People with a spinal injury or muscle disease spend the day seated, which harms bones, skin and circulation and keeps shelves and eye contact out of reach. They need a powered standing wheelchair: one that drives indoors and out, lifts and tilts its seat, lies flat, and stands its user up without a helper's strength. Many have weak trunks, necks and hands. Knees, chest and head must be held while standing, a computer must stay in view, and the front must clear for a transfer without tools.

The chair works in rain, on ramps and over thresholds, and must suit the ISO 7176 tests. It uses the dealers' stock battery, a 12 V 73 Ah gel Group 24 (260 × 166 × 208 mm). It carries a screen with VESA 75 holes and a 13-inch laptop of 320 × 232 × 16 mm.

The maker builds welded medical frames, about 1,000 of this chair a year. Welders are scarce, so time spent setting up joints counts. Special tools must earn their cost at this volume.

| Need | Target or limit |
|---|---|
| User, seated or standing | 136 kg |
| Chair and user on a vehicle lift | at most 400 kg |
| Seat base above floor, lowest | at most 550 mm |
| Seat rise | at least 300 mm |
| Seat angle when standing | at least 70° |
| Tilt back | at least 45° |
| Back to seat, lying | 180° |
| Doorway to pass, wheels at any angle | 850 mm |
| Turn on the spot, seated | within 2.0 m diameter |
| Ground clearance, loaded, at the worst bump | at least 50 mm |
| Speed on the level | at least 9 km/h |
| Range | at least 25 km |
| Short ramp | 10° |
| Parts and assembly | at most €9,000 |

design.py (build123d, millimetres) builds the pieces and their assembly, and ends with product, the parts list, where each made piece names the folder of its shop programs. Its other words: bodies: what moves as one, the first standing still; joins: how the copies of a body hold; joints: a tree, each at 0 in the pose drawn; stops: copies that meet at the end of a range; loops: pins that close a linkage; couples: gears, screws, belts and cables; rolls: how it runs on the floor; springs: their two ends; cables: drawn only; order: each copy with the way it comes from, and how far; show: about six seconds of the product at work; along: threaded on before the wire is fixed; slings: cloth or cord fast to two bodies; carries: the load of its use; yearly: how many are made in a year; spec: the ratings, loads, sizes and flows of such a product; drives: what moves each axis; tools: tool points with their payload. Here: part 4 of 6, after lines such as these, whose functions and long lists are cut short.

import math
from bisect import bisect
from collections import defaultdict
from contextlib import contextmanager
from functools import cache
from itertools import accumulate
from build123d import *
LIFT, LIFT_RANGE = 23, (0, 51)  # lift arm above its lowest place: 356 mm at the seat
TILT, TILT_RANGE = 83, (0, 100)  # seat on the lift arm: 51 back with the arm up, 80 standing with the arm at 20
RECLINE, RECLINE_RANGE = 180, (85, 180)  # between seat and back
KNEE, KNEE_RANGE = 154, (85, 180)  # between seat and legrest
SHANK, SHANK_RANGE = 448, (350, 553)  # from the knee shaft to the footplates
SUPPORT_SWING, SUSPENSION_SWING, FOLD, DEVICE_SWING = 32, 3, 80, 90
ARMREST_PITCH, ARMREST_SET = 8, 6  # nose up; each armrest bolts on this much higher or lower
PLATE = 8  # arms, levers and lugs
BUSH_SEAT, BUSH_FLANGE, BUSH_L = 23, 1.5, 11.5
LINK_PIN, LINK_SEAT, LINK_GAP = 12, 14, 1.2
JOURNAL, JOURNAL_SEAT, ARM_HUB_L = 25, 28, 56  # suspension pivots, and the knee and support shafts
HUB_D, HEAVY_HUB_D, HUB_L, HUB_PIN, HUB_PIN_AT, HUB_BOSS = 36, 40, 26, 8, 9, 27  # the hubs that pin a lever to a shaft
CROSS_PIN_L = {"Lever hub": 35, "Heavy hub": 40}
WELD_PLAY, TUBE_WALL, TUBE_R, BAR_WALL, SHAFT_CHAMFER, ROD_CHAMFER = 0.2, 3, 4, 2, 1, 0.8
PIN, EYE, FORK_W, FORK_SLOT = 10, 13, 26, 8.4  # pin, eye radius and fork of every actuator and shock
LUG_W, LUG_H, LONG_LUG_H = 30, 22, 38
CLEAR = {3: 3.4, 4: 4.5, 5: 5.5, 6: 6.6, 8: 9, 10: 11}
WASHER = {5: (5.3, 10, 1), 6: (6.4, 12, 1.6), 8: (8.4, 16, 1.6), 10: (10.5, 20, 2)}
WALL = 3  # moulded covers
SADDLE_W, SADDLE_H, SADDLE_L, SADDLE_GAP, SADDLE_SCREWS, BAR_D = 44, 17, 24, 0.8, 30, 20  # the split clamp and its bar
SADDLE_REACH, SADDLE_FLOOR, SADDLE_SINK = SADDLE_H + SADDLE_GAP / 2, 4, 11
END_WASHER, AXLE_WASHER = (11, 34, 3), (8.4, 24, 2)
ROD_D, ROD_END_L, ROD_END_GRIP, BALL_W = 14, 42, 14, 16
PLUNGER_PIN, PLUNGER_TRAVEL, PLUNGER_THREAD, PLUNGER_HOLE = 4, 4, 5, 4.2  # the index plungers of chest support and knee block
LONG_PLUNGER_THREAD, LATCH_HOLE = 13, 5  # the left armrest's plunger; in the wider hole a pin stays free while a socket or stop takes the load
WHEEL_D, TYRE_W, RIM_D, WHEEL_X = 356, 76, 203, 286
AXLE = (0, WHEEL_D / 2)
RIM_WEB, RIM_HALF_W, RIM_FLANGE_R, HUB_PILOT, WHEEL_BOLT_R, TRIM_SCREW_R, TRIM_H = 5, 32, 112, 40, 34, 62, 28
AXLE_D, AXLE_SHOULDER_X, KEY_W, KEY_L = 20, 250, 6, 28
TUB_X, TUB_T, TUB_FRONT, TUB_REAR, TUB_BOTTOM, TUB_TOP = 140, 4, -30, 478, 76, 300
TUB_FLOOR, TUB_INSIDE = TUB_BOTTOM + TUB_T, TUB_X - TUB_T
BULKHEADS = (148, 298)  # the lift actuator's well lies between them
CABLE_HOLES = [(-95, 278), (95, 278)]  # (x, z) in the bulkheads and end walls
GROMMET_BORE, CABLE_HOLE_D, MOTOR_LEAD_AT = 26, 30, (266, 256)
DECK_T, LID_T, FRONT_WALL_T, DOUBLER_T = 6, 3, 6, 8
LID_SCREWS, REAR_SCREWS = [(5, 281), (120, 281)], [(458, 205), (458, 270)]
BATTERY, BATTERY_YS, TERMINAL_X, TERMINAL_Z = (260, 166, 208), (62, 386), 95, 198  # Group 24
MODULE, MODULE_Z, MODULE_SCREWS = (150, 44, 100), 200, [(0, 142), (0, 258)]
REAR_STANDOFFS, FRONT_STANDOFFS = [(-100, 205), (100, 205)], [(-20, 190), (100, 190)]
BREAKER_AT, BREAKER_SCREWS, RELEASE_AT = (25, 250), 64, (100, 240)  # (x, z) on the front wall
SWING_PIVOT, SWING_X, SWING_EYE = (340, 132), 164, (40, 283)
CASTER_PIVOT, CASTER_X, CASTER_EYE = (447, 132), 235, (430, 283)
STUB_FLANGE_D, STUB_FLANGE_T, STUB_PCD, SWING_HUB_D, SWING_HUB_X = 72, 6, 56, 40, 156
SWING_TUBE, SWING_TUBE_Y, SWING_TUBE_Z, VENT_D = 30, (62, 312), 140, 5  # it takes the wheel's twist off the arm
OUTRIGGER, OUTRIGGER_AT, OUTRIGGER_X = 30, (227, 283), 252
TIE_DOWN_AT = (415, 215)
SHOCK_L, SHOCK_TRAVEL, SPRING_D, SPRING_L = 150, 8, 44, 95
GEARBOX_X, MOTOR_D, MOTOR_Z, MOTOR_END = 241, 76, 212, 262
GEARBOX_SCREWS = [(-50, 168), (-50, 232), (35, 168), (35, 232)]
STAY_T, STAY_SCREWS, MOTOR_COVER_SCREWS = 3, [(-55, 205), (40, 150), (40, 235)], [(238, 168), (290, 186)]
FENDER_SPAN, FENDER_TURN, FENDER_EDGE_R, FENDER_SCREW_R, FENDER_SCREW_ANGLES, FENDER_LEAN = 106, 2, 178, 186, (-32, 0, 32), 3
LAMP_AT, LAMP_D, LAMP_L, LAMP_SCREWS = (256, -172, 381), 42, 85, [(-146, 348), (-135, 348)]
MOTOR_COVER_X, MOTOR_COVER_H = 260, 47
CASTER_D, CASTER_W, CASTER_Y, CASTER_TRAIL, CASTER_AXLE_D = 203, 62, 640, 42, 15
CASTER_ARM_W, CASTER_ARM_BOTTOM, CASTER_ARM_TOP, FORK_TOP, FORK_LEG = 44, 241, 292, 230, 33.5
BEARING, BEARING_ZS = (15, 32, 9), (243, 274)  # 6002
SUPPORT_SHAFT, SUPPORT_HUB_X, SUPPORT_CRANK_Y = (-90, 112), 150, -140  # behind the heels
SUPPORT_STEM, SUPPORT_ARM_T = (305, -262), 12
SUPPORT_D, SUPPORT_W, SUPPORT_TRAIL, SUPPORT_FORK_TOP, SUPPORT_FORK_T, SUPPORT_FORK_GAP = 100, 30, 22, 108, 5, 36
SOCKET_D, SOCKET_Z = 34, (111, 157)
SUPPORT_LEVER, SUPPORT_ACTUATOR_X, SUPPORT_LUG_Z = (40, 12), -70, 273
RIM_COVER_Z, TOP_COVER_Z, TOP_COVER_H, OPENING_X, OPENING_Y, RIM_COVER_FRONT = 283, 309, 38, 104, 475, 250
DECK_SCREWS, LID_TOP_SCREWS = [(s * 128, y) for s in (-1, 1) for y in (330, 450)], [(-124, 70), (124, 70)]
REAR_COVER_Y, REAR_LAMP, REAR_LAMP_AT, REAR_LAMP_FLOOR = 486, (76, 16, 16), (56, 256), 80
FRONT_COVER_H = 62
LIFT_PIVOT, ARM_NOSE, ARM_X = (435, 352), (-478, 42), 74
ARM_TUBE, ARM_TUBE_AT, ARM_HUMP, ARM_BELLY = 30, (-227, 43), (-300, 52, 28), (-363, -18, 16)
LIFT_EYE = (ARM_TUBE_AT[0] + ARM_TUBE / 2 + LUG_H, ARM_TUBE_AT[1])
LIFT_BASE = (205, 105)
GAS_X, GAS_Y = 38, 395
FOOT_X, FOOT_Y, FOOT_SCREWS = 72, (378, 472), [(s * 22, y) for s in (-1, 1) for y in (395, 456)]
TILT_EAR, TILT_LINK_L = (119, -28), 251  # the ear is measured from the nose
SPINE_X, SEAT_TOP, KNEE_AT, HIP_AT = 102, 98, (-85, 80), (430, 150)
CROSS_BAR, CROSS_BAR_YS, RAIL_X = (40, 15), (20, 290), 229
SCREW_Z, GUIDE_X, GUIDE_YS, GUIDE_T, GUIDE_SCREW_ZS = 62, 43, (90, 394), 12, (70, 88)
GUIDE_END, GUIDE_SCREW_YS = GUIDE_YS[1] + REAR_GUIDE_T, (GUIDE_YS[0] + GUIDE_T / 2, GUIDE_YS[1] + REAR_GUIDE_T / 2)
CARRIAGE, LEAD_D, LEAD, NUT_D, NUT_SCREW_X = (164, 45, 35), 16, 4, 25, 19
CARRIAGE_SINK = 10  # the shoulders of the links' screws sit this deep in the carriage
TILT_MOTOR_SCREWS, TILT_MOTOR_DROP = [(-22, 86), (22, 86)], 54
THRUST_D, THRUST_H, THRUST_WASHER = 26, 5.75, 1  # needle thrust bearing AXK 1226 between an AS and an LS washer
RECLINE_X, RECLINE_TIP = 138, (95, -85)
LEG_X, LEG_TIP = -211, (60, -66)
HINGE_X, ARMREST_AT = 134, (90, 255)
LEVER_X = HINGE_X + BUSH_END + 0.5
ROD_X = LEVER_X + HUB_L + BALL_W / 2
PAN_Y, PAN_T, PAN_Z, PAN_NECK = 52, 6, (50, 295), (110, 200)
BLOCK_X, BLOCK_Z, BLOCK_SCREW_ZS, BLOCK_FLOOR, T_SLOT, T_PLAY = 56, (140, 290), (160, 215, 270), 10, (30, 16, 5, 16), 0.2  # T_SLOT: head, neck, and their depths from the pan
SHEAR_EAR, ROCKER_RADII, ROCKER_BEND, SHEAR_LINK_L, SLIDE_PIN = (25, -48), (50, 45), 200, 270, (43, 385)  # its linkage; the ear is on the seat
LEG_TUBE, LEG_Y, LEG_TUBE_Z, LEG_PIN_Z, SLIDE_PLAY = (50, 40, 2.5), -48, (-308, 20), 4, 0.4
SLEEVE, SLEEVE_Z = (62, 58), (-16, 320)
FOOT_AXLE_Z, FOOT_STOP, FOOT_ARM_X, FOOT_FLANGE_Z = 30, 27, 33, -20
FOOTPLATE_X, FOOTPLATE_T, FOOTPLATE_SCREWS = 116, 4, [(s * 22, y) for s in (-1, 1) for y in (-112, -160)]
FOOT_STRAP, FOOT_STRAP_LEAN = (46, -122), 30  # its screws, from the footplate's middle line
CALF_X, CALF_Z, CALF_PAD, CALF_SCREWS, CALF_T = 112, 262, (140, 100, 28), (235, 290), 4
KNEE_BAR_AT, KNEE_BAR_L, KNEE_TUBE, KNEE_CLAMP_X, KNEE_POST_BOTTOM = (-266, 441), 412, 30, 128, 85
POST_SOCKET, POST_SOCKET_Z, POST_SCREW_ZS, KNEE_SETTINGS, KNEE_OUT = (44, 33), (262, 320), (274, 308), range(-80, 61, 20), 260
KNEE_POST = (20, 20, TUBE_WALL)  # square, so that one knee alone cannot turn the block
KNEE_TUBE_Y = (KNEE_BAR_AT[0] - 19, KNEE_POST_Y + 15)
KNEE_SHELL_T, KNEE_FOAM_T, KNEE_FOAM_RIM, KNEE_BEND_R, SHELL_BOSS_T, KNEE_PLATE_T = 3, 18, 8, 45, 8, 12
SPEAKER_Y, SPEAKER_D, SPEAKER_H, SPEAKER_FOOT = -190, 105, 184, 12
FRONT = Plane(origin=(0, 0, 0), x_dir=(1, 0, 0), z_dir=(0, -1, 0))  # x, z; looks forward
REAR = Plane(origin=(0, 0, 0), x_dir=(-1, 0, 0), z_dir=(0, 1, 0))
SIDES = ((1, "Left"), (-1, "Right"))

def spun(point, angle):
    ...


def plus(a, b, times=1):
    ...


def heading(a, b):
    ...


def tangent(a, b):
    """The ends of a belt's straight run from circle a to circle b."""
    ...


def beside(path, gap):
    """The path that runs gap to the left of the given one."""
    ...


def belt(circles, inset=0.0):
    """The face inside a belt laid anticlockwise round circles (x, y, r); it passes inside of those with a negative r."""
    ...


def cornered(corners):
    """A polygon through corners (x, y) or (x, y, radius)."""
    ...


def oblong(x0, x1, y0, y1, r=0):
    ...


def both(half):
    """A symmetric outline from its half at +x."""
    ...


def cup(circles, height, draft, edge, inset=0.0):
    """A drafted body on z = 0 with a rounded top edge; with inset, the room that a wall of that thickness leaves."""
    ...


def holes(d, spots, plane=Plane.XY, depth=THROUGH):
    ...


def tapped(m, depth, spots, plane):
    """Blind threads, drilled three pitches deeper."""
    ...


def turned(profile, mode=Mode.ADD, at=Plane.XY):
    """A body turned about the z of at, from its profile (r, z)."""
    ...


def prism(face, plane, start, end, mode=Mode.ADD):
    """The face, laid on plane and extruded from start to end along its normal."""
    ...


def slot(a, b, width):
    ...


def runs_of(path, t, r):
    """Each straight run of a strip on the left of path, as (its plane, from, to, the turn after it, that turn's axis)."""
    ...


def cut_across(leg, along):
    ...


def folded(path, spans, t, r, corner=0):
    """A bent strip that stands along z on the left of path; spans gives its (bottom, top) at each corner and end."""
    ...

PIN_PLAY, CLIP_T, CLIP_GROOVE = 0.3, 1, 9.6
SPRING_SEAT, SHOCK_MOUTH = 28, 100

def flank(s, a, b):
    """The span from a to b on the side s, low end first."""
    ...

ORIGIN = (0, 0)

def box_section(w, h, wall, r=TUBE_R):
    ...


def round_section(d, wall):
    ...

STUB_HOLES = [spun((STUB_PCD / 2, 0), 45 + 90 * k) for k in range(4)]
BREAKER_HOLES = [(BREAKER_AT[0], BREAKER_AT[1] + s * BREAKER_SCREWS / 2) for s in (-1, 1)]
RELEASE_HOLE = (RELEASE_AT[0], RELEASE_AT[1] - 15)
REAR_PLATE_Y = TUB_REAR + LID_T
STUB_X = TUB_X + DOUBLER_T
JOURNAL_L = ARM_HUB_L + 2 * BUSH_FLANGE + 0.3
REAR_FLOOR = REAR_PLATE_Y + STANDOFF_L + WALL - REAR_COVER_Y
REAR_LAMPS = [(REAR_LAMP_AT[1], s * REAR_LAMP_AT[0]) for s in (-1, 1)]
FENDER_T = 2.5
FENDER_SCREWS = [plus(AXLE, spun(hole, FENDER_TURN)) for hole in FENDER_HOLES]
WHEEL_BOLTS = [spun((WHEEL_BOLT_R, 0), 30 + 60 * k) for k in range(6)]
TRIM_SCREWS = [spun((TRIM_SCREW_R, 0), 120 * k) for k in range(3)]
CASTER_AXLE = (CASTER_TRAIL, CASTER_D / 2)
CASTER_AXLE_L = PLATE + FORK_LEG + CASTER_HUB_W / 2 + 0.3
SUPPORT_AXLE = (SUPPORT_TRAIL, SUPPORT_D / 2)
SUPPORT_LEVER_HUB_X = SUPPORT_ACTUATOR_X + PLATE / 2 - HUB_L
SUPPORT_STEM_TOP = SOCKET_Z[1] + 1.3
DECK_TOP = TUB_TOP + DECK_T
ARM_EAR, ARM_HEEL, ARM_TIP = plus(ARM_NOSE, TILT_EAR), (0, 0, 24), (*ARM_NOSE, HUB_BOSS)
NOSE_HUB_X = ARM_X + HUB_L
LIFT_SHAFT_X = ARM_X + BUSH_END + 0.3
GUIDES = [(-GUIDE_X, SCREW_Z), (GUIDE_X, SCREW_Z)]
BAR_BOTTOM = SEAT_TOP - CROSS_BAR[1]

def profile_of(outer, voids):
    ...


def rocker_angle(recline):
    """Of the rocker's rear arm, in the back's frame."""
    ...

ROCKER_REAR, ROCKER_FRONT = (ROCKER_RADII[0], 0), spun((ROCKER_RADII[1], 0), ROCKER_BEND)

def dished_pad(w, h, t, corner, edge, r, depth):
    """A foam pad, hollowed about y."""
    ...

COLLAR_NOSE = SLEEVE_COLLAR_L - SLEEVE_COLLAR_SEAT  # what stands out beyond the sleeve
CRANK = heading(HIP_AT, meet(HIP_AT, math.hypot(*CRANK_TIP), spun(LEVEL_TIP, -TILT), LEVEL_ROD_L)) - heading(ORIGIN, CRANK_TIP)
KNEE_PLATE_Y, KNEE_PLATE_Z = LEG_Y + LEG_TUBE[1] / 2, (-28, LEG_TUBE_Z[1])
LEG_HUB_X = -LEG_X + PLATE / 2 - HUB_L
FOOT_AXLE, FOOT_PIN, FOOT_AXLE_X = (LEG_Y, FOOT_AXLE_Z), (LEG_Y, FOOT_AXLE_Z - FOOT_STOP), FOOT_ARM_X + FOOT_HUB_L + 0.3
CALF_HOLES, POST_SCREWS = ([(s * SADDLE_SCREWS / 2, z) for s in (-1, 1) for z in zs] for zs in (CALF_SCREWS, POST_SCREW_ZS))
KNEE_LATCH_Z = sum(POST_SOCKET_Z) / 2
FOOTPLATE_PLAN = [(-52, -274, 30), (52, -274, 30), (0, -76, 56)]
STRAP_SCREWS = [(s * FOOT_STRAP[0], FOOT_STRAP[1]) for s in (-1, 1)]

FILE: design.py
def footplate_casting():
    with BuildPart() as plate:
        add(cup(FOOTPLATE_PLAN, 34, 2, 0))
        add(Solid.extrude_taper(belt(FOOTPLATE_PLAN, 2.6).moved(Pos(0, 0, 35)), Vector(0, 0, -35), 2), mode=Mode.SUBTRACT)
        prism(cornered([(-320, 5), (-210, 5, 200), (-70, 32, 200), (20, 32), (20, 50), (-320, 50)]), Plane.YZ, -100, 100, Mode.SUBTRACT)  # the rim rises to a heel cup
        add(cup(FOOTPLATE_PLAN, FOOTPLATE_T, 3, 2).moved(Rot(0, 180, 0)))
        for x in sorted({x for x, _ in FOOTPLATE_SCREWS}):
            add(Solid.extrude_taper(slot((x, -270), (x, -40), 4).moved(Pos(0, 0, -1)), Vector(0, 0, -13), 2))
        tread, underside = (plate.faces().filter_by(Plane.XY).filter_by_position(Axis.Z, z - 0.1, z + 0.1).sort_by(SortBy.AREA)[-1] for z in (0, -FOOTPLATE_T))
        fillet([*tread.edges(), *(edge for wire in underside.inner_wires() for edge in wire.edges())], 1)
        for spot in FOOTPLATE_SCREWS:
            turned([(0, -1), (6.5, -1), (6, FOOT_FLANGE_Z), (0, FOOT_FLANGE_Z)], at=Plane((*spot, 0)))
            turned([(0, -FOOTPLATE_T), (1.9, -FOOTPLATE_T), (2.5, FOOT_FLANGE_Z), (0, FOOT_FLANGE_Z)], Mode.SUBTRACT, Plane((*spot, 0)))
        for spot in STRAP_SCREWS:
            turned([(0, -1), (5.5, -1), (5.2, -11), (0, -11)], at=Plane((*spot, 0)))
            turned([(0, -FOOTPLATE_T), (1.7, -FOOTPLATE_T), (2, -11), (0, -11)], Mode.SUBTRACT, Plane((*spot, 0)))
    return plate.part


@cache
def make_footplate():
    with BuildPart() as plate:
        add(footplate_casting())
        tapped(6, 13, FOOTPLATE_SCREWS, Plane.XY.offset(FOOT_FLANGE_Z))
        holes(5, STRAP_SCREWS)
    return plate.part


@cache
def make_calf_plate():
    x = CALF_X + CALF_PAD[0] / 2 - 10
    with BuildPart() as plate:
        extrude(cornered(both([(x, CALF_Z - 42, 20), (x, CALF_Z + 42, 20)])), CALF_T)
        holes(CLEAR[5], CALF_HOLES)
    return plate.part


@cache
def make_calf_pad():
    return dished_pad(*CALF_PAD, 26, 11, 190, 9)


@cache
def make_post_socket():
    """The knee post slides in it; the bore's middle lies on the origin."""
    (w, d), bore = POST_SOCKET, KNEE_POST[0] / 2 + T_PLAY
    with BuildPart() as socket:
        prism(profile_of(oblong(-w / 2, w / 2, SADDLE_REACH - d, SADDLE_REACH, 2), [oblong(-bore, bore, -bore, bore, 3)]), Plane.XY, *POST_SOCKET_Z)
        holes(CLEAR[6], POST_SCREWS, FRONT)
        holes(8, [(0, KNEE_LATCH_Z)], FRONT.offset(d - SADDLE_REACH), d - SADDLE_REACH)
    return socket.part


@cache
def make_knee_post():
    """The plunger drops into one of its holes."""
    with BuildPart() as post:
        prism(box_section(*KNEE_POST), Plane.XY, KNEE_POST_BOTTOM, KNEE_BAR_AT[1] - KNEE_TUBE / 2)
        holes(LATCH_HOLE, [(0, KNEE_LATCH_Z - setting) for setting in KNEE_SETTINGS], FRONT.offset(KNEE_POST[1] / 2), KNEE_POST[1] / 2)
    return post.part


@cache
def make_knee_tube():
    """Along y."""
    with BuildPart() as tube:
        prism(box_section(KNEE_TUBE, KNEE_TUBE, TUBE_WALL), FRONT, -KNEE_TUBE_Y[1], -KNEE_TUBE_Y[0])
        holes(BAR_D + 0.1, [(KNEE_BAR_AT[0], 0)], Plane.YZ)
        holes(CLEAR[6], [(0, SPEAKER_Y)])
    return tube.part


@cache
def make_knee_nut():
    with BuildPart() as nut:
        extrude(oblong(-KNEE_TUBE / 2, KNEE_TUBE / 2, -KNEE_TUBE / 2, KNEE_TUBE / 2, 4), PLATE)
        holes(8, [ORIGIN])
    return nut.part


@cache
def make_cross_tube():
    """The knee bar, which the knob's stud locks."""
    with BuildPart() as bar:
        extrude(round_section(BAR_D, BAR_WALL), KNEE_BAR_L / 2, both=True)
        holes(8.2, [ORIGIN], Plane.YZ.offset(-BAR_D / 2), BAR_D / 2)
    return bar.part


KNEE_PATH, KNEE_HEIGHTS, KNEE_CORNER = [(-74, 24), (-36, 0), (46, 0), (90, 46), (94, 128)], (32, 32, 46, 54, 54), 16


@cache
def make_knee_shell():
    with BuildPart() as shell:
        folded(KNEE_PATH, [(-h, h) for h in KNEE_HEIGHTS], KNEE_SHELL_T, KNEE_BEND_R, KNEE_CORNER)
    return shell.part


@cache
def make_shell_boss():
    """The knee shell's thread."""
    with BuildPart() as boss:
        extrude(oblong(-SADDLE_W / 2, SADDLE_W / 2, -SADDLE_L / 2, SADDLE_L / 2, 2), SHELL_BOSS_T)
        holes(6, [ORIGIN])
    return boss.part


@cache
def make_knee_liner():
    """A round-edged cushion that stands out beyond its shell."""
    t, rim, edge = KNEE_FOAM_T, KNEE_FOAM_RIM, 7
    heights = [h + rim for h in KNEE_HEIGHTS]
    outline = lambda h: oblong(0, t, -h, h, edge)
    with BuildPart() as liner:
        for k, (leg, start, end, turn, axis) in enumerate(runs_of(beside(KNEE_PATH, KNEE_SHELL_T), t, KNEE_BEND_R - t)):
            h = heights[k + 1]
            if k and turn:
                loft([cut_across(leg, start) * outline(heights[k]), cut_across(leg, end) * outline(h)])
            else:
                root, tip = (end, start - rim) if turn else (start, end + rim)
                with BuildPart(mode=Mode.PRIVATE) as flap:
                    prism(cornered([(root, -h), (tip, -h, KNEE_CORNER + rim), (tip, h, KNEE_CORNER + rim), (root, h)]), leg, -t, 0)
                    rims = [e for e in flap.edges() if abs(leg.to_local_coords(e @ 0.5).X - root) > 0.01 and abs(leg.to_local_coords(e @ 0.5).Z + t / 2) > 1]
                    fillet(rims, edge)
                add(flap.part)
            if turn:
                revolve(cut_across(leg, end) * outline(h), axis, turn)
    return liner.part


# ================================================================ putting it together
places, bodies, bought = defaultdict(list), defaultdict(list), {}
joins, joints, loops, springs, drives, stops, order = [], [], [], [], [], [], []
bench = [order]  # the lists of steps that are open: the chair's, then those of groups built aside
HERE = Location()
LEFT, RIGHT, AFT, FORE, UP, DOWN = (1, 0, 0), (-1, 0, 0), (0, 1, 0), (0, -1, 0), (0, 0, 1), (0, 0, -1)


def xyz(vector):
    return [round(v, 4) + 0.0 for v in vector]


def across(x, point=ORIGIN, s=1):
    """A place at x and point (y, z), with its z along s * x and its y up."""
    return Plane((x, *point), x_dir=(0, s, 0), z_dir=(s, 0, 0)).location


def facing(plane, y, spot=ORIGIN):
    """A place at y and spot (x, z) that looks to the FRONT or to the REAR."""
    return Plane((spot[0], y, spot[1]), x_dir=plane.x_dir, z_dir=plane.z_dir).location


def flat(s, x, thickness, point=ORIGIN):
    """The place of a flat piece that lies from x outward on the side s."""
    return across(flank(s, x, x + thickness)[0], point)


def beneath(x, y, z):
    return Pos(x, y, z) * Rot(180, 0, 0)


def step(copies, way=None, travel=0):
    bench[-1].append({"put": copies, "from": way, "travel": travel} if bench[-1] else {"put": copies})


def lead_in(*moves):
    """The last piece comes round a corner; the moves run from its place outward."""
    bench[-1][-1] = {"put": bench[-1][-1]["put"], "path": list(moves)}


@contextmanager
def aside(name, way, travel):
    """What is put inside this block is built on a bench, and then goes in as one."""
    bench.append([])
    yield
    order.append({"group": name, "steps": bench.pop()})
    step(["@" + name], way, travel)


def join(how, copy, *others):
    joins.extend([copy, other, how] for other in others)
    return copy


class Link:
    """A body that moves as one. Its pieces are placed in its own frame."""

    def __init__(self, name, frame=HERE):
        self.name, self.frame = name, frame

    def turned(self, place):
        """The same body, seen from another frame."""
        return Link(self.name, self.frame * place)

    def at(self, *point):
        return xyz((self.frame * Pos(*point)).position)

    def way(self, direction):
        return xyz((self.frame * Pos(*direction)).position - self.frame.position)

    def add(self, piece, place=HERE):
        places[piece].append(self.frame * place)
        copy = f"{piece}-{len(places[piece])}"
        bodies[self.name].append(copy)
        return copy

    def put(self, piece, place=HERE, travel=20, way=None):
        """It comes in along way, or along its own z."""
        copy = self.add(piece, place)
        step([copy], self.way(way) if way else self.turned(place).way(UP), travel)
        return copy

    def standard(self, piece, size, place, travel, way=None, **more):
        bought[piece] = {"bought": size, **more}
        return self.put(piece, place, travel, way)

    def screw(self, m, length, place):
        """Every screw without a lock nut goes in with medium thread locker."""
        return self.standard(f"Button screw M{m}x{length}", f"ISO7380 M{m}x{length}", place, length + 2, finish="zinc steel")

    def cap_screw(self, m, length, place):
        return self.standard(f"Cap screw M{m}x{length}", f"ISO4762 M{m}x{length}", place, length + 2, finish="zinc steel")

    def set_screw(self, m, length, tip):
        return self.standard(f"Set screw M{m}x{length}", f"ISO4026 M{m}x{length}", tip * Pos(0, 0, length), length + 4)

    def lock_nut(self, m, place):
        return self.standard(f"Lock nut M{m}", f"ISO7040 M{m}", place, 2 * m, finish="zinc steel")

    def thin_nut(self, m, place, way=None):
        return self.standard(f"Thin nut M{m}", f"ISO4035 M{m}", place, 24, way, finish="zinc steel")

    def clinch_nut(self, place, sheet):
        return join("press", self.standard("Clinch nut M5", "CLINCH M5", place, 6, finish="zinc steel"), sheet)

    def spring_pin(self, d, length, place, seats, way=None):
        return join("press", self.put(f"Spring pin {d}x{length}", place, length + 4, way), *seats)

    def bush(self, size, place, seat):
        return join("press", self.put(f"Bush {size}", place, 20), seat)

    def shaft_end(self, place):
        self.put("Shaft washer", place, 6)
        return self.screw(10, 20, place * Pos(0, 0, END_WASHER[2]))

    def washered(self, m, length, place):
        self.standard(f"Washer M{m}", f"ISO7089 M{m}", place, 14)
        return self.screw(m, length, place * Pos(0, 0, WASHER[m][2]))

    def grommet(self, panel, place, sheet):
        return join("snap", self.put(f"Grommet {panel}", place, 8), sheet)

    def standoff(self, place):
        return self.put("Standoff M5x60", place, 10)

    def eye_pin(self, x, point, s, *detour):
        """A pin through the fork about x, with its head on the side s; detour leads it and its circlip out of a closed room."""
        head = across(x + s * FORK_W / 2, point, s)
        eye_pin = self.put("Eye pin", head, FORK_W + 6)
        join("snap", self.put("Circlip", head * Pos(0, 0, -FORK_W - PIN_PLAY - 0.05) * Rot(180, 0, 0), 6), eye_pin)
        for entry, out in zip(bench[-1][-2:], (s * 40, -s * 10)) if detour else ():
            del entry["from"], entry["travel"]
            entry["path"] = [[out, 0, 0], *(self.way(move) for move in detour)]

    def lug(self, piece, x, root, angle, on):
        """Welded on at root (y, z); angle turns it from upright."""
        place = across(x - PLATE / 2, root) * Rot(0, 0, angle)
        return join("weld", self.put(piece, place, 20, xyz((Rot(angle, 0, 0) * Pos(*UP)).position)), on)

    def hub(self, x, point, s, plate, kind="Lever hub", way=None):
        """A hub that starts at x and runs along s; its far end is welded into the plate."""
        return join("weld", self.put(kind, across(x, point, s), HUB_L + 4, way), plate)

    def cross_pin(self, x, point, s, hub, shaft, way=AFT):
        length = CROSS_PIN_L[hub.split("-")[0]]
        self.spring_pin(HUB_PIN, length, across(x + s * HUB_PIN_AT, point) * Pos(-length / 2, 0, 0) * Rot(0, 90, 0), (hub, shaft), way)

    def lever(self, piece, place, x, point, s, shaft, way=AFT, kind="Lever hub"):
        """A plate welded to a hub, slid on to a shaft and pinned."""
        with aside(f"{piece.lower()} {len(places[piece]) + 1}", self.way((s, 0, 0)), 130):
            plate = self.put(piece, place)
            hub = self.hub(x, point, s, plate, kind)
        self.cross_pin(x, point, s, hub, shaft, way)
        return plate

    def mitre(self, piece, corner, way, inside):
        """A tube that runs from corner along way; the next one lies toward inside."""
        return self.put(piece, Plane(corner, x_dir=inside, z_dir=way).location)

    def collar(self, end, way, thread_way, sleeve):
        """Bonded on a sleeve that ends at end and runs along way; it gives the place of its thread on the axis."""
        mouth = Plane(Vector(end) + Vector(way) * COLLAR_NOSE, x_dir=Vector(thread_way).cross(Vector(way)), z_dir=-Vector(way)).location
        join("glue", self.put("Sleeve collar", mouth, 14, way), sleeve)
        return mouth * facing(FRONT, 0, (0, COLLAR_NOSE / 2))

    def clamp_seat(self, at, length):
        """The lower half of a clamp on a bar that lies along the z of at; the screws' heads look along its y."""
        lower = self.turned(at).put("Clamp seat", Pos(0, -SADDLE_REACH, 0), 20, AFT)
        self.screw(6, length, at * facing(REAR, SADDLE_FLOOR - SADDLE_REACH))
        return lower

    def shut_clamp(self, at, lower, bar):
        join("clamp", lower, bar)
        join("clamp", self.turned(at).put("Clamp cap", Pos(0, SADDLE_REACH, 0) * Rot(0, 0, 180), 20, AFT), bar)
        for s in (-1, 1):
            self.screw(6, 30, at * facing(REAR, SADDLE_REACH, (s * SADDLE_SCREWS / 2, 0)))


def on_bar(x, point, heads):
    """The place of a clamp on a bar along x; its screws' heads look to the rear (1) or to the front (-1)."""
    return Plane((x, *point), x_dir=(0, 0, -heads), z_dir=LEFT).location


def joint(name, kind, on, moves, at, axis=LEFT, span=None, **more):
    joints.append({"name": name, "type": kind, "on": on.name, "moves": moves.name, "at": at, "axis": list(axis), **({"range": [round(v, 2) for v in span]} if span else {}), **more})


def loop(first, second, at, axis=LEFT):
    loops.append({"between": [first.name, second.name], "at": at, "axis": list(axis)})


def turns_of(angles, drawn):
    return min(angles) - drawn, max(angles) - drawn


def latch(name, on, place, piece="Index plunger"):
    """An index plunger; pulled and given a quarter turn, it stays open."""
    knob = Link(name, on.frame * place)
    case, plunger = on.add(piece, place), knob.add(f"{piece} pin")
    step([case, plunger], knob.way(UP), LONG_PLUNGER_THREAD + PLUNGER_TRAVEL + 1)
    joint(name, "slide", on, knob, knob.at(0, 0, 0), knob.way(UP), (0, PLUNGER_TRAVEL), holds_by=[plunger, case])
    return plunger


def drive(name, by, rated, peak, speed, brake=False):
    """Those without a brake hold by a screw or worm that locks itself."""
    drives.append({"joint": name, "by": list(by), "rated": rated, "peak": peak, "speed": speed, "brake": brake})


def less(span, drawn):
    return span[0] - drawn, span[1] - drawn


class Strut:
    """An actuator, shock or gas spring from base on one body to tip on another, which turns about pivot through swing."""

    def __init__(self, name, x, on, base, moves, tip, pivot, swing):
        self.name, self.x, self.on, self.base, self.moves, self.tip = name, x, on, base, moves, tip
        a, b = Vector(on.at(x, *base)), Vector(moves.at(x, *tip))
        self.case = Link(f"{name} case", Plane(a, x_dir=LEFT, z_dir=b - a).location)
        self.rod = Link(f"{name} rod", Plane(b, x_dir=LEFT, z_dir=b - a).location)
        foot, head, pivot = (a.Y, a.Z), (b.Y, b.Z), tuple(pivot[1:])
        path = [plus(pivot, spun(plus(head, pivot, -1), swing[0] + (swing[1] - swing[0]) * k / 20)) for k in range(21)]
        turns = [(heading(foot, p) - heading(foot, head) + 180) % 360 - 180 for p in path]
        runs = [math.dist(foot, p) - math.dist(foot, head) for p in path]
        joint(f"{name} swing", "hinge", on, self.case, xyz(a), span=(min(turns), max(turns)))
        joint(f"{name} stroke", "slide", self.case, self.rod, xyz(a), self.case.way(UP), (min(runs), max(runs)))
        loop(self.rod, moves, xyz(b))

    def put(self, piece, way, travel, *more):
        self.copies = [self.case.add(piece), self.rod.add(f"{piece} rod")]
        step([*self.copies, *(self.case.add(*other) for other in more)], self.case.way(way), travel)
        return self

    def pin_base(self, s, *detour):
        self.on.eye_pin(self.x, self.base, s, *detour)
        return self

    def pin_tip(self, s, *detour):
        self.moves.eye_pin(self.x, self.tip, s, *detour)
        return self


def fit_rod(name, piece, s, first, start, second, end):
    """A tie rod with its two rod ends, bolted to a lever of each of two bodies."""
    a, b = Vector(first.at(s * ROD_X, *start)), Vector(second.at(s * ROD_X, *end))
    rod, half = Link(name, Plane((a + b) / 2, x_dir=LEFT, z_dir=b - a).location), (b - a).length / 2
    with aside(name, [s, 0, 0], 14):
        rod.put(piece)
        for lever, point, flip in ((first, start, HERE), (second, end, Rot(180, 0, 0))):
            tip = rod.turned(flip * Pos(0, 0, -half))
            tip.thin_nut(8, Pos(0, 0, half - round(2 * half) / 2 + ROD_END_L - ROD_END_GRIP - 4), DOWN)
            step([tip.add("Rod end"), lever.add("Rod end ball", Pos(s * ROD_X, *point))], tip.way(DOWN), 24)
    for lever, point in ((first, start), (second, end)):
        lever.screw(8, 25, across(s * (ROD_X + BALL_W / 2), point, s))
    joint(name, "hinge", first, rod, xyz(a))
    loop(rod, second, xyz(b))


# ---------------------------------------------------------------- the chassis, welded
chassis = Link("chassis")
tub = chassis.put("Chassis tub")
front_wall = join("weld", chassis.put("Front wall", facing(FRONT, TUB_FRONT + FRONT_WALL_T), 20), tub)
bulkheads = [join("weld", chassis.put("Bulkhead", facing(FRONT, y + TUB_T), 230, UP), tub) for y in BULKHEADS]
join("weld", chassis.put("Lift rib", across(-PLATE / 2), 230, UP), tub, *bulkheads)
for s, _ in SIDES:
    join("weld", chassis.put("Well doubler", flat(s, TUB_INSIDE - DOUBLER_T, DOUBLER_T), 50, UP), tub, *bulkheads)
with aside("deck", UP, 20):
    deck = join("weld", chassis.put("Deck", Pos(0, 0, TUB_TOP)), tub, bulkheads[1])
    join("weld", chassis.put("Deck doubler", Pos(0, 0, TUB_TOP - DOUBLER_T), 20, DOWN), deck)
chassis.lug("Lug", SUPPORT_ACTUATOR_X, (TUB_FRONT, SUPPORT_LUG_Z), 90, front_wall)
shaft_lugs, outriggers = {}, {}
for s, _ in SIDES:
    out, (y, z) = (s, 0, 0), OUTRIGGER_AT
    join("weld", chassis.put("Side doubler", flat(s, TUB_X, DOUBLER_T), 20, out), tub)
    shaft_lugs[s] = join("weld", chassis.put("Shaft lug", flat(s, TUB_X, PLATE), 20, out), tub)
    join("weld", chassis.put("Tie down", Plane((s * TUB_X, *TIE_DOWN_AT), x_dir=out, z_dir=(0, -s, 0)).location, 20, out), tub)
    outrigger = outriggers[s] = join("weld", chassis.put("Outrigger", across(s * TUB_X, OUTRIGGER_AT, s)), tub)
    chassis.lug("Lug", s * (SWING_X + PLATE / 2), (y - OUTRIGGER / 2, z), 90, outrigger)
    chassis.lug("Long lug", s * CASTER_X, (y + OUTRIGGER / 2, z), -90, outrigger)
for wall, y, t in zip((front_wall, *bulkheads), (TUB_FRONT, *BULKHEADS), (FRONT_WALL_T, TUB_T, TUB_T)):
    for spot in CABLE_HOLES:
        chassis.grommet(t, facing(FRONT, y + t, spot), wall)
for s, _ in SIDES:
    chassis.grommet(TUB_T, across(s * TUB_INSIDE, MOTOR_LEAD_AT, s), tub)
    join("press", chassis.put("Outrigger cap", across(s * OUTRIGGER_X, OUTRIGGER_AT, s), 6), outriggers[s])
    chassis.bush("25x11.5", across(s * (TUB_X + PLATE), SUPPORT_SHAFT, s), shaft_lugs[s])
    for piece, pivot in (("Swing stub", SWING_PIVOT), ("Caster stub", CASTER_PIVOT)):
        chassis.put(piece, across(s * STUB_X, pivot, s))
        for hole in STUB_HOLES:
            chassis.cap_screw(8, 16, across(s * (STUB_X + STUB_FLANGE_T), plus(pivot, hole), s))

# ---------------------------------------------------------------- support wheels
support, wheels = Link("support arms"), []
joint("support wheels", "hinge", chassis, support, [0, *SUPPORT_SHAFT], RIGHT, (0, SUPPORT_SWING))
support_actuator = Strut("support actuator", SUPPORT_ACTUATOR_X, chassis, (TUB_FRONT - LUG_H, SUPPORT_LUG_Z), support, plus(SUPPORT_SHAFT, SUPPORT_LEVER), (0, *SUPPORT_SHAFT), (-SUPPORT_SWING, 0))
support_actuator.put("Support actuator", AFT, 22).pin_base(1)
with aside("support lever", FORE, 80):
    support_lever = support.put("Support lever", flat(1, SUPPORT_ACTUATOR_X - PLATE / 2, PLATE, SUPPORT_SHAFT))
    support_hub = support.hub(SUPPORT_LEVER_HUB_X, SUPPORT_SHAFT, 1, support_lever, "Heavy hub")
support_shaft = support.put("Support shaft", across(0, SUPPORT_SHAFT), 360)
support.cross_pin(SUPPORT_LEVER_HUB_X, SUPPORT_SHAFT, 1, support_hub, support_shaft, FORE)
for s, side in SIDES:
    name, stem_at = side.lower() + " support", Pos(s * SUPPORT_STEM[0], SUPPORT_STEM[1], 0)
    with aside(f"{name} arm", [s, 0, 0], 40):
        arm = support.put(f"{side} support arm")
        hub = support.hub(s * SUPPORT_HUB_X, SUPPORT_SHAFT, s, arm, "Heavy hub")
        socket = join("weld", support.put("Support socket", stem_at * Pos(0, 0, SOCKET_Z[0]), 60), arm)
        support.bush("12x9", stem_at * beneath(0, 0, SOCKET_Z[0]), socket)
        support.bush("12x9", stem_at * Pos(0, 0, SOCKET_Z[1]), socket)
    support.cross_pin(s * SUPPORT_HUB_X, SUPPORT_SHAFT, s, hub, support_shaft, FORE)
    swivel, wheel = Link(f"{name} fork", stem_at), Link(f"{name} wheel", stem_at)
    with aside(swivel.name, DOWN, 60):
        under_crown = Pos(0, 0, SUPPORT_FORK_TOP - SUPPORT_FORK_T)
        crown = swivel.put("Support crown", under_crown)
        join("weld", swivel.put("Support stem", under_crown, 70, DOWN), crown)
        for way, _ in SIDES:
            join("weld", swivel.put("Support cheek", flat(way, SUPPORT_FORK_GAP / 2, SUPPORT_FORK_T), 10, (way, 0, 0)), crown)
        wheels.append([wheel.name, wheel.put("Support wheel", across(0, SUPPORT_AXLE), 80, DOWN)])
        x = SUPPORT_FORK_GAP / 2 + SUPPORT_FORK_T
        swivel.cap_screw(8, 55, across(-s * x, SUPPORT_AXLE, -s))
        swivel.lock_nut(8, across(s * x, SUPPORT_AXLE, s))
    swivel.washered(8, 16, Pos(0, 0, SUPPORT_STEM_TOP))
    join("press", support.put("Socket cap", stem_at * Pos(0, 0, SOCKET_Z[1])), socket)
    joint(f"{name} swivel", "hinge", support, swivel, swivel.at(0, 0, SOCKET_Z[0]), UP)
    joint(wheel.name, "hinge", swivel, wheel, wheel.at(0, *SUPPORT_AXLE))
support_actuator.pin_tip(1)
drive("support wheels", support_actuator.copies, 150, 180, 8)  # 4 kN on an arm of 39 to 42

# ---------------------------------------------------------------- batteries and electrics of the base
lift = Link("lift arm", Pos(0, *LIFT_PIVOT) * Rot(-LIFT, 0, 0))
LIFT_SWING = (LIFT - LIFT_RANGE[1], LIFT - LIFT_RANGE[0])
lift_actuator = Strut("lift actuator", 0, chassis, LIFT_BASE, lift, LIFT_EYE, (0, *LIFT_PIVOT), LIFT_SWING).put("Lift actuator", UP, 240)
lift_actuator.pin_base(-1, (0, -40, 0), (0, 0, 300))
for y, way in zip(BATTERY_YS, (UP, AFT)):
    join("rests", chassis.put("Battery", Pos(0, y, TUB_FLOOR), 230, way), tub)
with aside("battery lid", UP, 40):
    lid = chassis.put("Battery lid")
    for spot in LID_TOP_SCREWS:
        chassis.clinch_nut(beneath(*spot, TUB_TOP - LID_T), lid)
    for s, _ in SIDES:
        for spot in LID_SCREWS:
            chassis.clinch_nut(across(s * (TUB_INSIDE - LID_T), spot, -s), lid)
    join("glue", chassis.put("Battery pad", beneath(0, BATTERY_YS[0], TUB_TOP - LID_T)), lid)
with aside("rear plate", AFT, 50):
    rear_plate = chassis.put("Rear plate")
    for spot in MODULE_SCREWS + REAR_STANDOFFS:
        chassis.clinch_nut(facing(FRONT, TUB_REAR, spot), rear_plate)
    for s, _ in SIDES:
        for spot in REAR_SCREWS:
            chassis.clinch_nut(across(s * (TUB_INSIDE - LID_T), spot, -s), rear_plate)
    join("glue", chassis.put("Battery pad", facing(FRONT, TUB_REAR, (0, MODULE_Z))), rear_plate)
for spot in CABLE_HOLES:
    chassis.grommet(LID_T, facing(REAR, TUB_REAR, spot), rear_plate)
for s, _ in SIDES:
    for spot in LID_SCREWS + REAR_SCREWS:
        chassis.washered(5, 10, across(s * TUB_X, spot, s))
chassis.put("Power module", facing(REAR, REAR_PLATE_Y, (0, MODULE_Z)))
chassis.put("Main breaker", facing(FRONT, TUB_FRONT, BREAKER_AT))
chassis.put("Brake release", facing(FRONT, TUB_FRONT, RELEASE_AT))
for spot in MODULE_SCREWS:
    chassis.screw(5, 10, facing(REAR, REAR_PLATE_Y + 4, spot))
for spot in [*BREAKER_HOLES, RELEASE_HOLE]:
    chassis.screw(5, 10, facing(FRONT, TUB_FRONT - 4, spot))

# ---------------------------------------------------------------- suspension and wheels
def fit_shock(name, piece, x, base, arm, eye, pivot, s):
    shock = Strut(f"{name} shock", x, chassis, base, arm, eye, (0, *pivot), (-SUSPENSION_SWING, SUSPENSION_SWING))
    shock.put(piece, AFT if eye[0] < base[0] else FORE, 40, (f"{piece} spring", Pos(0, 0, SPRING_SEAT))).pin_base(s).pin_tip(s)
    springs.append({"copy": bodies[shock.case.name][-1], "from": [shock.case.name, shock.case.at(0, 0, SPRING_SEAT)], "to": [shock.rod.name, shock.case.at(0, 0, SPRING_SEAT + SPRING_L)]})
    joint(f"{name} suspension", "hinge", chassis, arm, [x, *pivot], span=(-SUSPENSION_SWING, SUSPENSION_SWING))


swings = {}
for s, side in SIDES:
    name, out = side.lower() + " drive", (s, 0, 0)
    swing = swings[s] = Link(f"{name} arm")
    wheel = Link(f"{name} wheel", Plane((0, *AXLE), x_dir=UP, z_dir=out).location)
    with aside(swing.name, out, 130):
        plate = swing.put("Swing arm", flat(s, SWING_X, PLATE))
        spot = (s * (SWING_X + PLATE + SWING_TUBE / 2), SWING_TUBE_Z)
        tube = join("weld", swing.put("Swing tube", facing(REAR, 0, spot), 20, out), plate)
        for side_on, y in zip((FRONT, REAR), SWING_TUBE_Y):
            join("weld", swing.put("Tube end", facing(side_on, y, spot), 5), tube)
        hub = join("weld", swing.put("Swing hub", across(s * SWING_HUB_X, SWING_PIVOT, s), 30), plate)
        swing.bush("25x16.5", across(s * SWING_HUB_X, SWING_PIVOT, -s), hub)
        swing.bush("25x16.5", across(s * (SWING_HUB_X + ARM_HUB_L), SWING_PIVOT, s), hub)
        motor = [swing.add(f"{side} gearmotor"), wheel.add(f"{side} drive axle")]
        step(motor, out, 30)
        for spot in GEARBOX_SCREWS:
            swing.screw(8, 20, across(s * SWING_X, spot, -s))
        face = GEARBOX_X + STAY_T
        with aside(f"{name} fender", out, 70):
            stay = swing.put("Fender stay", flat(s, GEARBOX_X, STAY_T))
            for spot in MOTOR_COVER_SCREWS:
                swing.clinch_nut(across(s * GEARBOX_X, spot, -s), stay)
            swing.put("Fender", Pos(s * face, *AXLE) * Rot(FENDER_TURN, 0, 0) * Rot(0, 0, 90 - 90 * s) * Rot(0, -FENDER_LEAN, 0), 20, out)
            for spot in FENDER_SCREWS:
                swing.screw(5, 12, across(s * GEARBOX_X, spot, -s))
                swing.lock_nut(5, across(s * (face + FENDER_T), spot, s))
            x, y, z = LAMP_AT
            lamp = [swing.add(f"{side} lamp"), *(swing.add(f"{side} lamp {part}", facing(FRONT, y, (s * x, z))) for part in ("reflector", "lens")),
                    swing.add(f"{side} indicator lens", facing(FRONT, y + 4, (s * x, z - LAMP_D / 2 - 6)))]
            step(lamp, FORE, 40)
            for spot in LAMP_SCREWS:
                swing.screw(5, 12, across(s * GEARBOX_X, spot, -s))
        for spot in STAY_SCREWS:
            swing.screw(6, 12, across(s * face, spot, s))
    chassis.shaft_end(across(s * (SWING_HUB_X - BUSH_FLANGE + JOURNAL_L), SWING_PIVOT, s))
    fit_shock(name, "Drive shock", s * (SWING_X + PLATE / 2), (OUTRIGGER_AT[0] - OUTRIGGER / 2 - LUG_H, OUTRIGGER_AT[1]), swing, SWING_EYE, SWING_PIVOT, s)

    wheel.put("Axle key", Plane((AXLE_D / 2 - 3.5, 0, AXLE_SHOULDER_X + 4 + KEY_L / 2), x_dir=AFT, z_dir=LEFT).location, 8)
    wheel.put("Wheel hub", Pos(0, 0, AXLE_SHOULDER_X), 45)
    wheel.put("Rim half", beneath(0, 0, WHEEL_X), 60, UP)
    wheels.append([wheel.name, wheel.put("Drive tyre", Pos(0, 0, WHEEL_X), 80)])
    wheel.put("Rim half", Pos(0, 0, WHEEL_X), 45)
    outside = wheel.turned(Pos(0, 0, WHEEL_X + RIM_WEB))
    for spot in WHEEL_BOLTS:
        outside.cap_screw(8, 20, Pos(*spot))
    outside.shaft_end(HERE)
    trim = outside.put("Spoke trim", HERE, 40)
    for spot in TRIM_SCREWS:
        outside.screw(5, 8, Pos(*spot, WALL))
    for k in range(3):
        join("glue", outside.put("Spoke chevron", Pos(0, 0, TRIM_H) * Rot(0, 0, 60 + 120 * k)), trim)
    joint(wheel.name, "hinge", swing, wheel, [s * GEARBOX_X, *AXLE])
    drive(wheel.name, motor, 30, 78, 894, True)  # at 25 and at 60 A

    name, middle = side.lower() + " caster", s * CASTER_X
    arm, swivel, wheel = Link(f"{name} arm"), Link(f"{name} fork", Pos(middle, CASTER_Y, 0)), Link(f"{name} wheel", Pos(middle, CASTER_Y, 0))
    with aside(arm.name, out, 70):
        casting = arm.put("Caster arm", across(middle))
        for way in (-1, 1):
            arm.bush("25x16.5", across(middle + way * ARM_HUB_L / 2, CASTER_PIVOT, way), casting)
        join("glue", arm.put("Caster trim", flat(s, CASTER_X + CASTER_ARM_W / 2, 2), 10, out), casting)
        for z in reversed(BEARING_ZS):
            rings = [arm.add("Stem bearing outer ring", Pos(middle, CASTER_Y, z)), swivel.add("Stem bearing inner ring", Pos(0, 0, z))]
            step(rings, DOWN, 50)
            join("press", rings[0], casting)
            if z > BEARING_ZS[0]:
                swivel.put("Bearing spacer", Pos(0, 0, BEARING_ZS[0] + BEARING[2]), 40, DOWN)
        with aside(swivel.name, DOWN, 50):
            leg = swivel.put(f"{side} caster fork")
            join("weld", swivel.put("Caster stem", Pos(0, 0, FORK_TOP - PLATE), 70, DOWN), leg)
            join("weld", swivel.put("Caster axle", across(-s * (FORK_LEG + PLATE), CASTER_AXLE, s), 80, (-s, 0, 0)), leg)
            tyre = [wheel.add(piece, across(0, CASTER_AXLE)) for piece in ("Caster tyre", "Caster hub")]
            step(tyre, out, 75)
            end = across(s * (CASTER_AXLE_L - FORK_LEG - PLATE), CASTER_AXLE, s)
            swivel.put("Axle washer", end, 6)
            swivel.screw(8, 16, end * Pos(0, 0, AXLE_WASHER[2]))
        swivel.washered(10, 16, Pos(0, 0, BEARING_ZS[1] + BEARING[2]))
        join("press", arm.put("Stem plug", Pos(middle, CASTER_Y, CASTER_ARM_TOP), 8), casting)
    chassis.shaft_end(across(s * (CASTER_X - ARM_HUB_L / 2 - BUSH_FLANGE + JOURNAL_L), CASTER_PIVOT, s))
    fit_shock(name, "Caster shock", middle, (OUTRIGGER_AT[0] + OUTRIGGER / 2 + LONG_LUG_H, OUTRIGGER_AT[1]), arm, CASTER_EYE, CASTER_PIVOT, s)
    joint(f"{name} swivel", "hinge", arm, swivel, swivel.at(0, 0, BEARING_ZS[0]), UP)
    joint(wheel.name, "hinge", swivel, wheel, wheel.at(0, *CASTER_AXLE))
    wheels.append([wheel.name, tyre[0]])

    for spot in MOTOR_COVER_SCREWS:
        swing.standoff(across(s * face, spot, s))
    swing.put(f"{side} motor cover", across(s * MOTOR_COVER_X, ORIGIN, s), 55)
    for spot in MOTOR_COVER_SCREWS:
        swing.screw(5, 10, across(s * (MOTOR_COVER_X + MOTOR_COVER_H), spot, s))

# ---------------------------------------------------------------- covers of the base
for spot in FRONT_STANDOFFS:
    chassis.standoff(facing(FRONT, TUB_FRONT, spot))
chassis.put("Front cover", facing(FRONT, TUB_FRONT - 1), 80)
for spot in FRONT_STANDOFFS:
    chassis.screw(5, 10, facing(FRONT, TUB_FRONT - 1 - FRONT_COVER_H, spot))
for spot in REAR_STANDOFFS:
    chassis.standoff(facing(REAR, REAR_PLATE_Y, spot))
tail = chassis.turned(Plane((0, REAR_COVER_Y, 0), x_dir=UP, z_dir=AFT).location)
with aside("rear cover", AFT, 70):
    tail.put("Rear cover")
    for spot in REAR_LAMPS:
        tail.put("Rear lamp", Pos(*spot, REAR_LAMP_FLOOR) * Rot(0, 0, 90), 30)
        tail.screw(5, 10, beneath(*spot, REAR_LAMP_FLOOR - WALL))
for x, z in REAR_STANDOFFS:
    tail.screw(5, 10, Pos(z, x, REAR_FLOOR))
chassis.put("Rim cover", Pos(0, 0, RIM_COVER_Z), 40)
for spot in LID_TOP_SCREWS:
    chassis.put("Cover spacer", Pos(*spot, TUB_TOP))
chassis.put("Top cover", Pos(0, 0, TOP_COVER_Z), 40)
for spots, length in ((DECK_SCREWS, 12), (LID_TOP_SCREWS, 20)):
    for spot in spots:
        chassis.screw(5, length, Pos(*spot, TOP_COVER_Z + WALL))

# ---------------------------------------------------------------- lift arm
FOOT_TOP = DECK_TOP + PLATE
with aside("lift foot", UP, 80):
    lift_foot = chassis.put("Lift foot")
    chassis.lug("Lug", GAS_X, (GAS_Y, FOOT_TOP), 0, lift_foot)
for spot in FOOT_SCREWS:
    chassis.washered(8, 25, Pos(*spot, FOOT_TOP))
TUBE_UNDERSIDE = (ARM_TUBE_AT[0], ARM_TUBE_AT[1] - ARM_TUBE / 2)
# the gas spring only helps: it adds 35 N m to the actuator
gas_spring = Strut("gas spring", GAS_X, chassis, (GAS_Y, FOOT_TOP + LUG_H), lift, plus(TUBE_UNDERSIDE, (0, -LUG_H)), (0, *LIFT_PIVOT), LIFT_SWING).put("Gas spring", AFT, 30).pin_base(-1)
with aside("lift arm", UP, 80):
    arm_tube = lift.put("Arm tube", across(0, ARM_TUBE_AT))
    arm_plates = {s: join("weld", lift.put("Lift arm", flat(s, ARM_X, PLATE), 20, (s, 0, 0)), arm_tube) for s, _ in SIDES}
    lift.lug("Lug", 0, (LIFT_EYE[0] - LUG_H, LIFT_EYE[1]), -90, arm_tube)
    lift.lug("Lug", GAS_X, TUBE_UNDERSIDE, 180, arm_tube)
    for piece, (a, b), share in (("Lattice plate", tangent(ARM_HEEL, ARM_HUMP), 0.78), ("Nose plate", tangent(ARM_HUMP, ARM_TIP), 0.4)):
        join("weld", lift.put(piece, Pos(0, *plus(a, plus(b, a, -1), share)) * Rot(heading(b, a), 0, 0)), *arm_plates.values())
    nose_hubs = {s: lift.hub(s * NOSE_HUB_X, ARM_NOSE, -s, arm_plates[s]) for s, _ in SIDES}
    for s, _ in SIDES:
        lift.bush("20x11.5", across(s * ARM_X, ORIGIN, -s), arm_plates[s])
chassis.put("Lift shaft", across(0, LIFT_PIVOT), 170)
for s, _ in SIDES:
    chassis.shaft_end(across(s * LIFT_SHAFT_X, LIFT_PIVOT, s))
lift_actuator.pin_tip(-1, (0, 60, 0), (0, 0, 200))
gas_spring.pin_tip(-1)
joint("lift", "hinge", chassis, lift, [0, *LIFT_PIVOT], RIGHT, less(LIFT_RANGE, LIFT))
drive("lift", lift_actuator.copies, 1650, 1650, 1.5)  # 12 kN on its shortest arm, 138 at the top; the seat board holds it to that


# ---------------------------------------------------------------- seat frame and tilt drive
def carriage_at(tilt):
    """How far behind the nose the links hold the carriage."""
    y, z = spun(TILT_EAR, -tilt)
    return y + math.sqrt(TILT_LINK_L**2 - (SCREW_Z - z) ** 2)


def link_angle(tilt):
    return heading(spun(TILT_EAR, -tilt), (carriage_at(tilt), SCREW_Z))


seat = Link("seat", lift.frame * Pos(0, *ARM_NOSE) * Rot(TILT, 0, 0))
carriage, lead_screw = Link("carriage", seat.frame * Pos(0, carriage_at(TILT), SCREW_Z)), Link("lead screw", seat.frame)
links = {s: Link(f"{side.lower()} tilt link", seat.frame * Pos(0, *spun(TILT_EAR, -TILT)) * Rot(link_angle(TILT), 0, 0)) for s, side in SIDES}
LINK_X = CARRIAGE[0] / 2 + LINK_GAP
with aside("seat frame", seat.way(AFT), 300):
    cross_bars = [seat.put("Cross bar", Pos(0, y, SEAT_TOP - CROSS_BAR[1] / 2)) for y in CROSS_BAR_YS[:1]]
    spines = {s: join("weld", seat.put("Seat spine", flat(s, SPINE_X, PLATE), 30, DOWN), cross_bars[0]) for s, _ in SIDES}
    cross_bars.append(join("weld", seat.put("Cross bar", Pos(0, CROSS_BAR_YS[1], SEAT_TOP - CROSS_BAR[1] / 2)), *spines.values()))
    for x, y, bar in zip((RECLINE_X, LEG_X), CROSS_BAR_YS, cross_bars):
        seat.lug("Long lug", x, (y, BAR_BOTTOM), 180, bar)
    for s, _ in SIDES:
        seat.bush("25x11.5", across(s * SPINE_X, KNEE_AT, -s), spines[s])
        seat.bush("20x11.5", across(s * SPINE_X, ORIGIN, -s), spines[s])
        seat.bush("20x11.5", across(s * (SPINE_X + PLATE), HIP_AT, s), spines[s])
    with aside("tilt drive", seat.way(DOWN), 120):
        slide = carriage.put("Carriage", facing(FRONT, 0))
        for plane, y in ((FRONT, -CARRIAGE[1] / 2), (REAR, CARRIAGE[1] / 2)):
            for x, _ in GUIDES:
                carriage.bush("20x16.5", facing(plane, y, (x, 0)), slide)
        lead = [carriage.add("Lead nut", facing(REAR, CARRIAGE[1] / 2)), lead_screw.add("Lead screw", facing(REAR, GUIDE_YS[0], (0, SCREW_Z)))]
        step(lead, seat.way(AFT), 110)
        for s, _ in SIDES:
            carriage.screw(5, 20, facing(REAR, CARRIAGE[1] / 2 + 8, (s * NUT_SCREW_X, 0)))
        for plane, y, way in ((REAR, GUIDE_YS[0] + GUIDE_T, FORE), (FRONT, GUIDE_YS[1], AFT)):
            face = facing(plane, y, (0, SCREW_Z))
            step([seat.add("Thrust washer", face), lead_screw.add("Thrust cage", face * Pos(0, 0, THRUST_WASHER))], seat.way(way), 45)
        for guide in GUIDES:
            seat.put("Guide rod", facing(REAR, 0, guide), 110)
        with aside("front guide plate", seat.way(FORE), 30):
            plate = seat.put("Front guide plate", facing(FRONT, GUIDE_YS[0] + GUIDE_T))
            seat.bush("12x9", facing(FRONT, GUIDE_YS[0], (0, SCREW_Z)), plate)
        with aside("rear guide plate", seat.way(AFT), 50):
            seat.put("Rear guide plate", facing(FRONT, GUIDE_END))
            tilt_motor = [link.add(piece, facing(FRONT, GUIDE_END, (0, SCREW_Z))) for link, piece in ((seat, "Tilt motor"), (lead_screw, "Tilt motor output"))]
            step(tilt_motor, seat.way(AFT), 90)
            for spot in TILT_MOTOR_SCREWS:
                seat.screw(6, 30, facing(FRONT, GUIDE_YS[1], spot))
        for guide in GUIDES:
            seat.screw(10, 25, facing(FRONT, GUIDE_YS[0], guide))
            seat.screw(10, 35, facing(REAR, GUIDE_END, guide))
        for s, link in links.items():
            with aside(link.name, [s, 0, 0], 20):
                plate = link.put("Tilt link", flat(s, LINK_X, PLATE))
                for y in (0, TILT_LINK_L):
                    link.bush("12x9", across(s * LINK_X, (y, 0), -s), plate)
            carriage.put("Carriage screw", across(s * (CARRIAGE[0] / 2 - CARRIAGE_SINK), ORIGIN, s), 44)
    for s, _ in SIDES:
        for y in GUIDE_SCREW_YS:
            for z in GUIDE_SCREW_ZS:
                seat.screw(6, 20, across(s * (SPINE_X + PLATE), (y, z), s))
nose_shaft = lift.put("Nose shaft", across(0, ARM_NOSE), 290, RIGHT)
for s, link in links.items():
    lift.cross_pin(s * NOSE_HUB_X, ARM_NOSE, -s, nose_hubs[s], nose_shaft, FORE)
    lift.put("Shoulder screw", across(s * (ARM_X + PLATE), ARM_EAR, s), 34)
    lift.thin_nut(10, across(s * ARM_X, ARM_EAR, -s))
    joint(link.name, "hinge", carriage, link, carriage.at(s * LINK_X, 0, 0), span=turns_of([link_angle(tilt) for tilt in range(TILT_RANGE[0], TILT_RANGE[1] + 1)], link_angle(TILT)))
    loop(link, lift, lift.at(s * LINK_X, *ARM_EAR))
lift.lever("Level lever", flat(-1, LEVER_X + HUB_L - PLATE, PLATE, ARM_NOSE), -LEVER_X, ARM_NOSE, -1, nose_shaft, FORE)
joint("tilt", "hinge", lift, seat, seat.at(0, 0, 0), LEFT, less(TILT_RANGE, TILT))
joint("carriage", "slide", seat, carriage, carriage.at(0, 0, 0), seat.way(AFT), less([carriage_at(tilt) for tilt in reversed(TILT_RANGE)], carriage_at(TILT)))
joint("lead screw", "hinge", seat, lead_screw, seat.at(0, GUIDE_YS[1], SCREW_Z), seat.way(AFT))
couples = [{"follows": "lead screw", "drive": "carriage", "ratio": -360 / LEAD, "between": lead[::-1], "unit": True}]
drive("tilt", tilt_motor, 780, 780, 1.5)  # 12 kN (19 N m on the screw, at an efficiency of 0.4) on its shortest arm, 65 when fully standing; the seat board holds it to that

# ---------------------------------------------------------------- legrest and footplates
leg = Link("legrest", seat.frame * Pos(0, *KNEE_AT) * Rot(90 - KNEE, 0, 0))
foot = Link("footplate slide", leg.frame * Pos(0, 0, -SHANK))
with aside("legrest", leg.way(FORE), 90):
    knee_plate = leg.put("Knee plate", facing(FRONT, KNEE_PLATE_Y + KNEE_PLATE_T))
    leg_tube = join("weld", leg.put("Leg tube", Pos(0, LEG_Y, 0), 20, FORE), knee_plate)
    knee_hubs = {s: leg.hub(s * NOSE_HUB_X, ORIGIN, -s, join("weld", leg.put("Knee cheek", flat(s, ARM_X, PLATE), 20, (s, 0, 0)), knee_plate), "Heavy hub", (s, 0, 0)) for s, _ in SIDES}
    foot_actuator = [leg.add("Footplate actuator", beneath(0, LEG_Y, LEG_PIN_Z)), foot.add("Footplate actuator rod", beneath(0, *FOOT_AXLE))]
    step(foot_actuator, leg.way(DOWN), 330)
    leg.spring_pin(PIN, LEG_TUBE[0], across(-LEG_TUBE[0] / 2, (LEG_Y, LEG_PIN_Z)), [leg_tube])
    join("press", leg.put("Leg tube cap", Pos(0, LEG_Y, LEG_TUBE_Z[1]), 6), leg_tube)
    sleeve = foot.put("Leg sleeve", Pos(0, LEG_Y, 0), 320, DOWN)
    foot.put("Foot axle", across(0, FOOT_AXLE), 80)
    stop_pin = foot.spring_pin(PIN, 80, across(-40, FOOT_PIN), [sleeve])
    for s, side in SIDES:
        flap = Link(f"{side.lower()} footplate", foot.frame)
        tread = flap.turned(Pos(s * FOOTPLATE_X, 0, 0))
        with aside(flap.name, [s, 0, 0], 20):
            arm = flap.put(f"{side} footplate arm")
            hub = flap.hub(s * FOOT_ARM_X, FOOT_AXLE, s, arm, "Footplate hub")
            flap.bush("20x16.5", across(s * FOOT_ARM_X, FOOT_AXLE, -s), hub)
        foot.shaft_end(across(s * FOOT_AXLE_X, FOOT_AXLE, s))
        tread.put("Footplate", HERE, 70)
        for spot in FOOTPLATE_SCREWS:
            tread.washered(6, 20, beneath(*spot, FOOT_FLANGE_Z - PLATE))
        tread.put("Foot strap", Pos(0, FOOT_STRAP[1], 0))
        for spot in STRAP_SCREWS:
            tread.screw(5, 12, Pos(*spot, 2))
        joint(f"{flap.name} fold", "hinge", foot, flap, foot.at(s * FOOT_ARM_X, *FOOT_AXLE), RIGHT, (0, FOLD))
        stops.extend({"joint": f"{flap.name} fold", "at": angle, "between": [arm, stop_pin]} for angle in (0, FOLD))
    behind = LEG_Y + SLEEVE[1] / 2
    calf_plate = foot.put("Calf plate", facing(FRONT, behind + CALF_T), 20, AFT)
    for spot in CALF_HOLES:
        foot.screw(5, 12, facing(REAR, behind + CALF_T, spot))
    for s, _ in SIDES:
        join("glue", foot.put("Calf pad", facing(FRONT, behind, (s * CALF_X, CALF_Z))), calf_plate)
knee_shaft = leg.put("Knee shaft", across(0), 330, RIGHT)
for s, _ in SIDES:
    leg.cross_pin(s * NOSE_HUB_X, ORIGIN, -s, knee_hubs[s], knee_shaft, FORE)
leg.lever("Leg lever", flat(-1, -LEG_X - PLATE / 2, PLATE), -LEG_HUB_X, ORIGIN, -1, knee_shaft, FORE, "Heavy hub")
SEAT_DOWN = {"tilt": -TILT, "lift": -LIFT, "footplate lift": SHANK - SHANK_RANGE[0]}  # legrest and back have their whole range when seated; elsewhere the seat board limits them
SEATED = {**SEAT_DOWN, "recline": 100 - RECLINE, "legrest": 100 - KNEE}
joint("legrest", "hinge", seat, leg, leg.at(0, 0, 0), RIGHT, less(KNEE_RANGE, KNEE), after=SEAT_DOWN)
joint("footplate lift", "slide", leg, foot, foot.at(0, *FOOT_AXLE), leg.way(UP), (SHANK - SHANK_RANGE[1], SHANK - SHANK_RANGE[0]))
drive("footplate lift", foot_actuator, 2500, 2800, 4)

# ---------------------------------------------------------------- back
back = Link("back", seat.frame * Pos(0, *HIP_AT) * Rot(90 - RECLINE, 0, 0))
crank = Link("crank shaft", seat.frame * Pos(0, *HIP_AT) * Rot(CRANK, 0, 0))
armrests = Link("armrests", Pos(*back.at(0, *ARMREST_AT)) * Rot(-ARMREST_PITCH, 0, 0))
PAN_REAR = PAN_Y + PAN_T
backrest = Link("backrest", back.frame)
rocker = Link("slide rocker", back.frame * Pos(0, *ARMREST_AT) * Rot(rocker_angle(RECLINE), 0, 0))
EAR_AT, (REAR_PIN, FRONT_PIN) = spun(SHEAR_EAR, RECLINE - 90), (plus(ARMREST_AT, spun(point, rocker_angle(RECLINE))) for point in (ROCKER_REAR, ROCKER_FRONT))
shear_link, slide_link = (Link(name, back.frame * Pos(0, *a) * Rot(heading(a, b), 0, 0)) for name, a, b in (("shear link", EAR_AT, REAR_PIN), ("slide link", FRONT_PIN, SLIDE_PIN)))
ROCKER_X = SPINE_X + PLATE


def fit_link(link, length):
    with aside(link.name, RIGHT, 12):
        plate = link.put(link.name.capitalize(), flat(-1, ROCKER_X + LINK_GAP, PLATE))
        for y in (0, length):
            link.bush("12x9", across(-ROCKER_X - LINK_GAP, (y, 0)), plate)
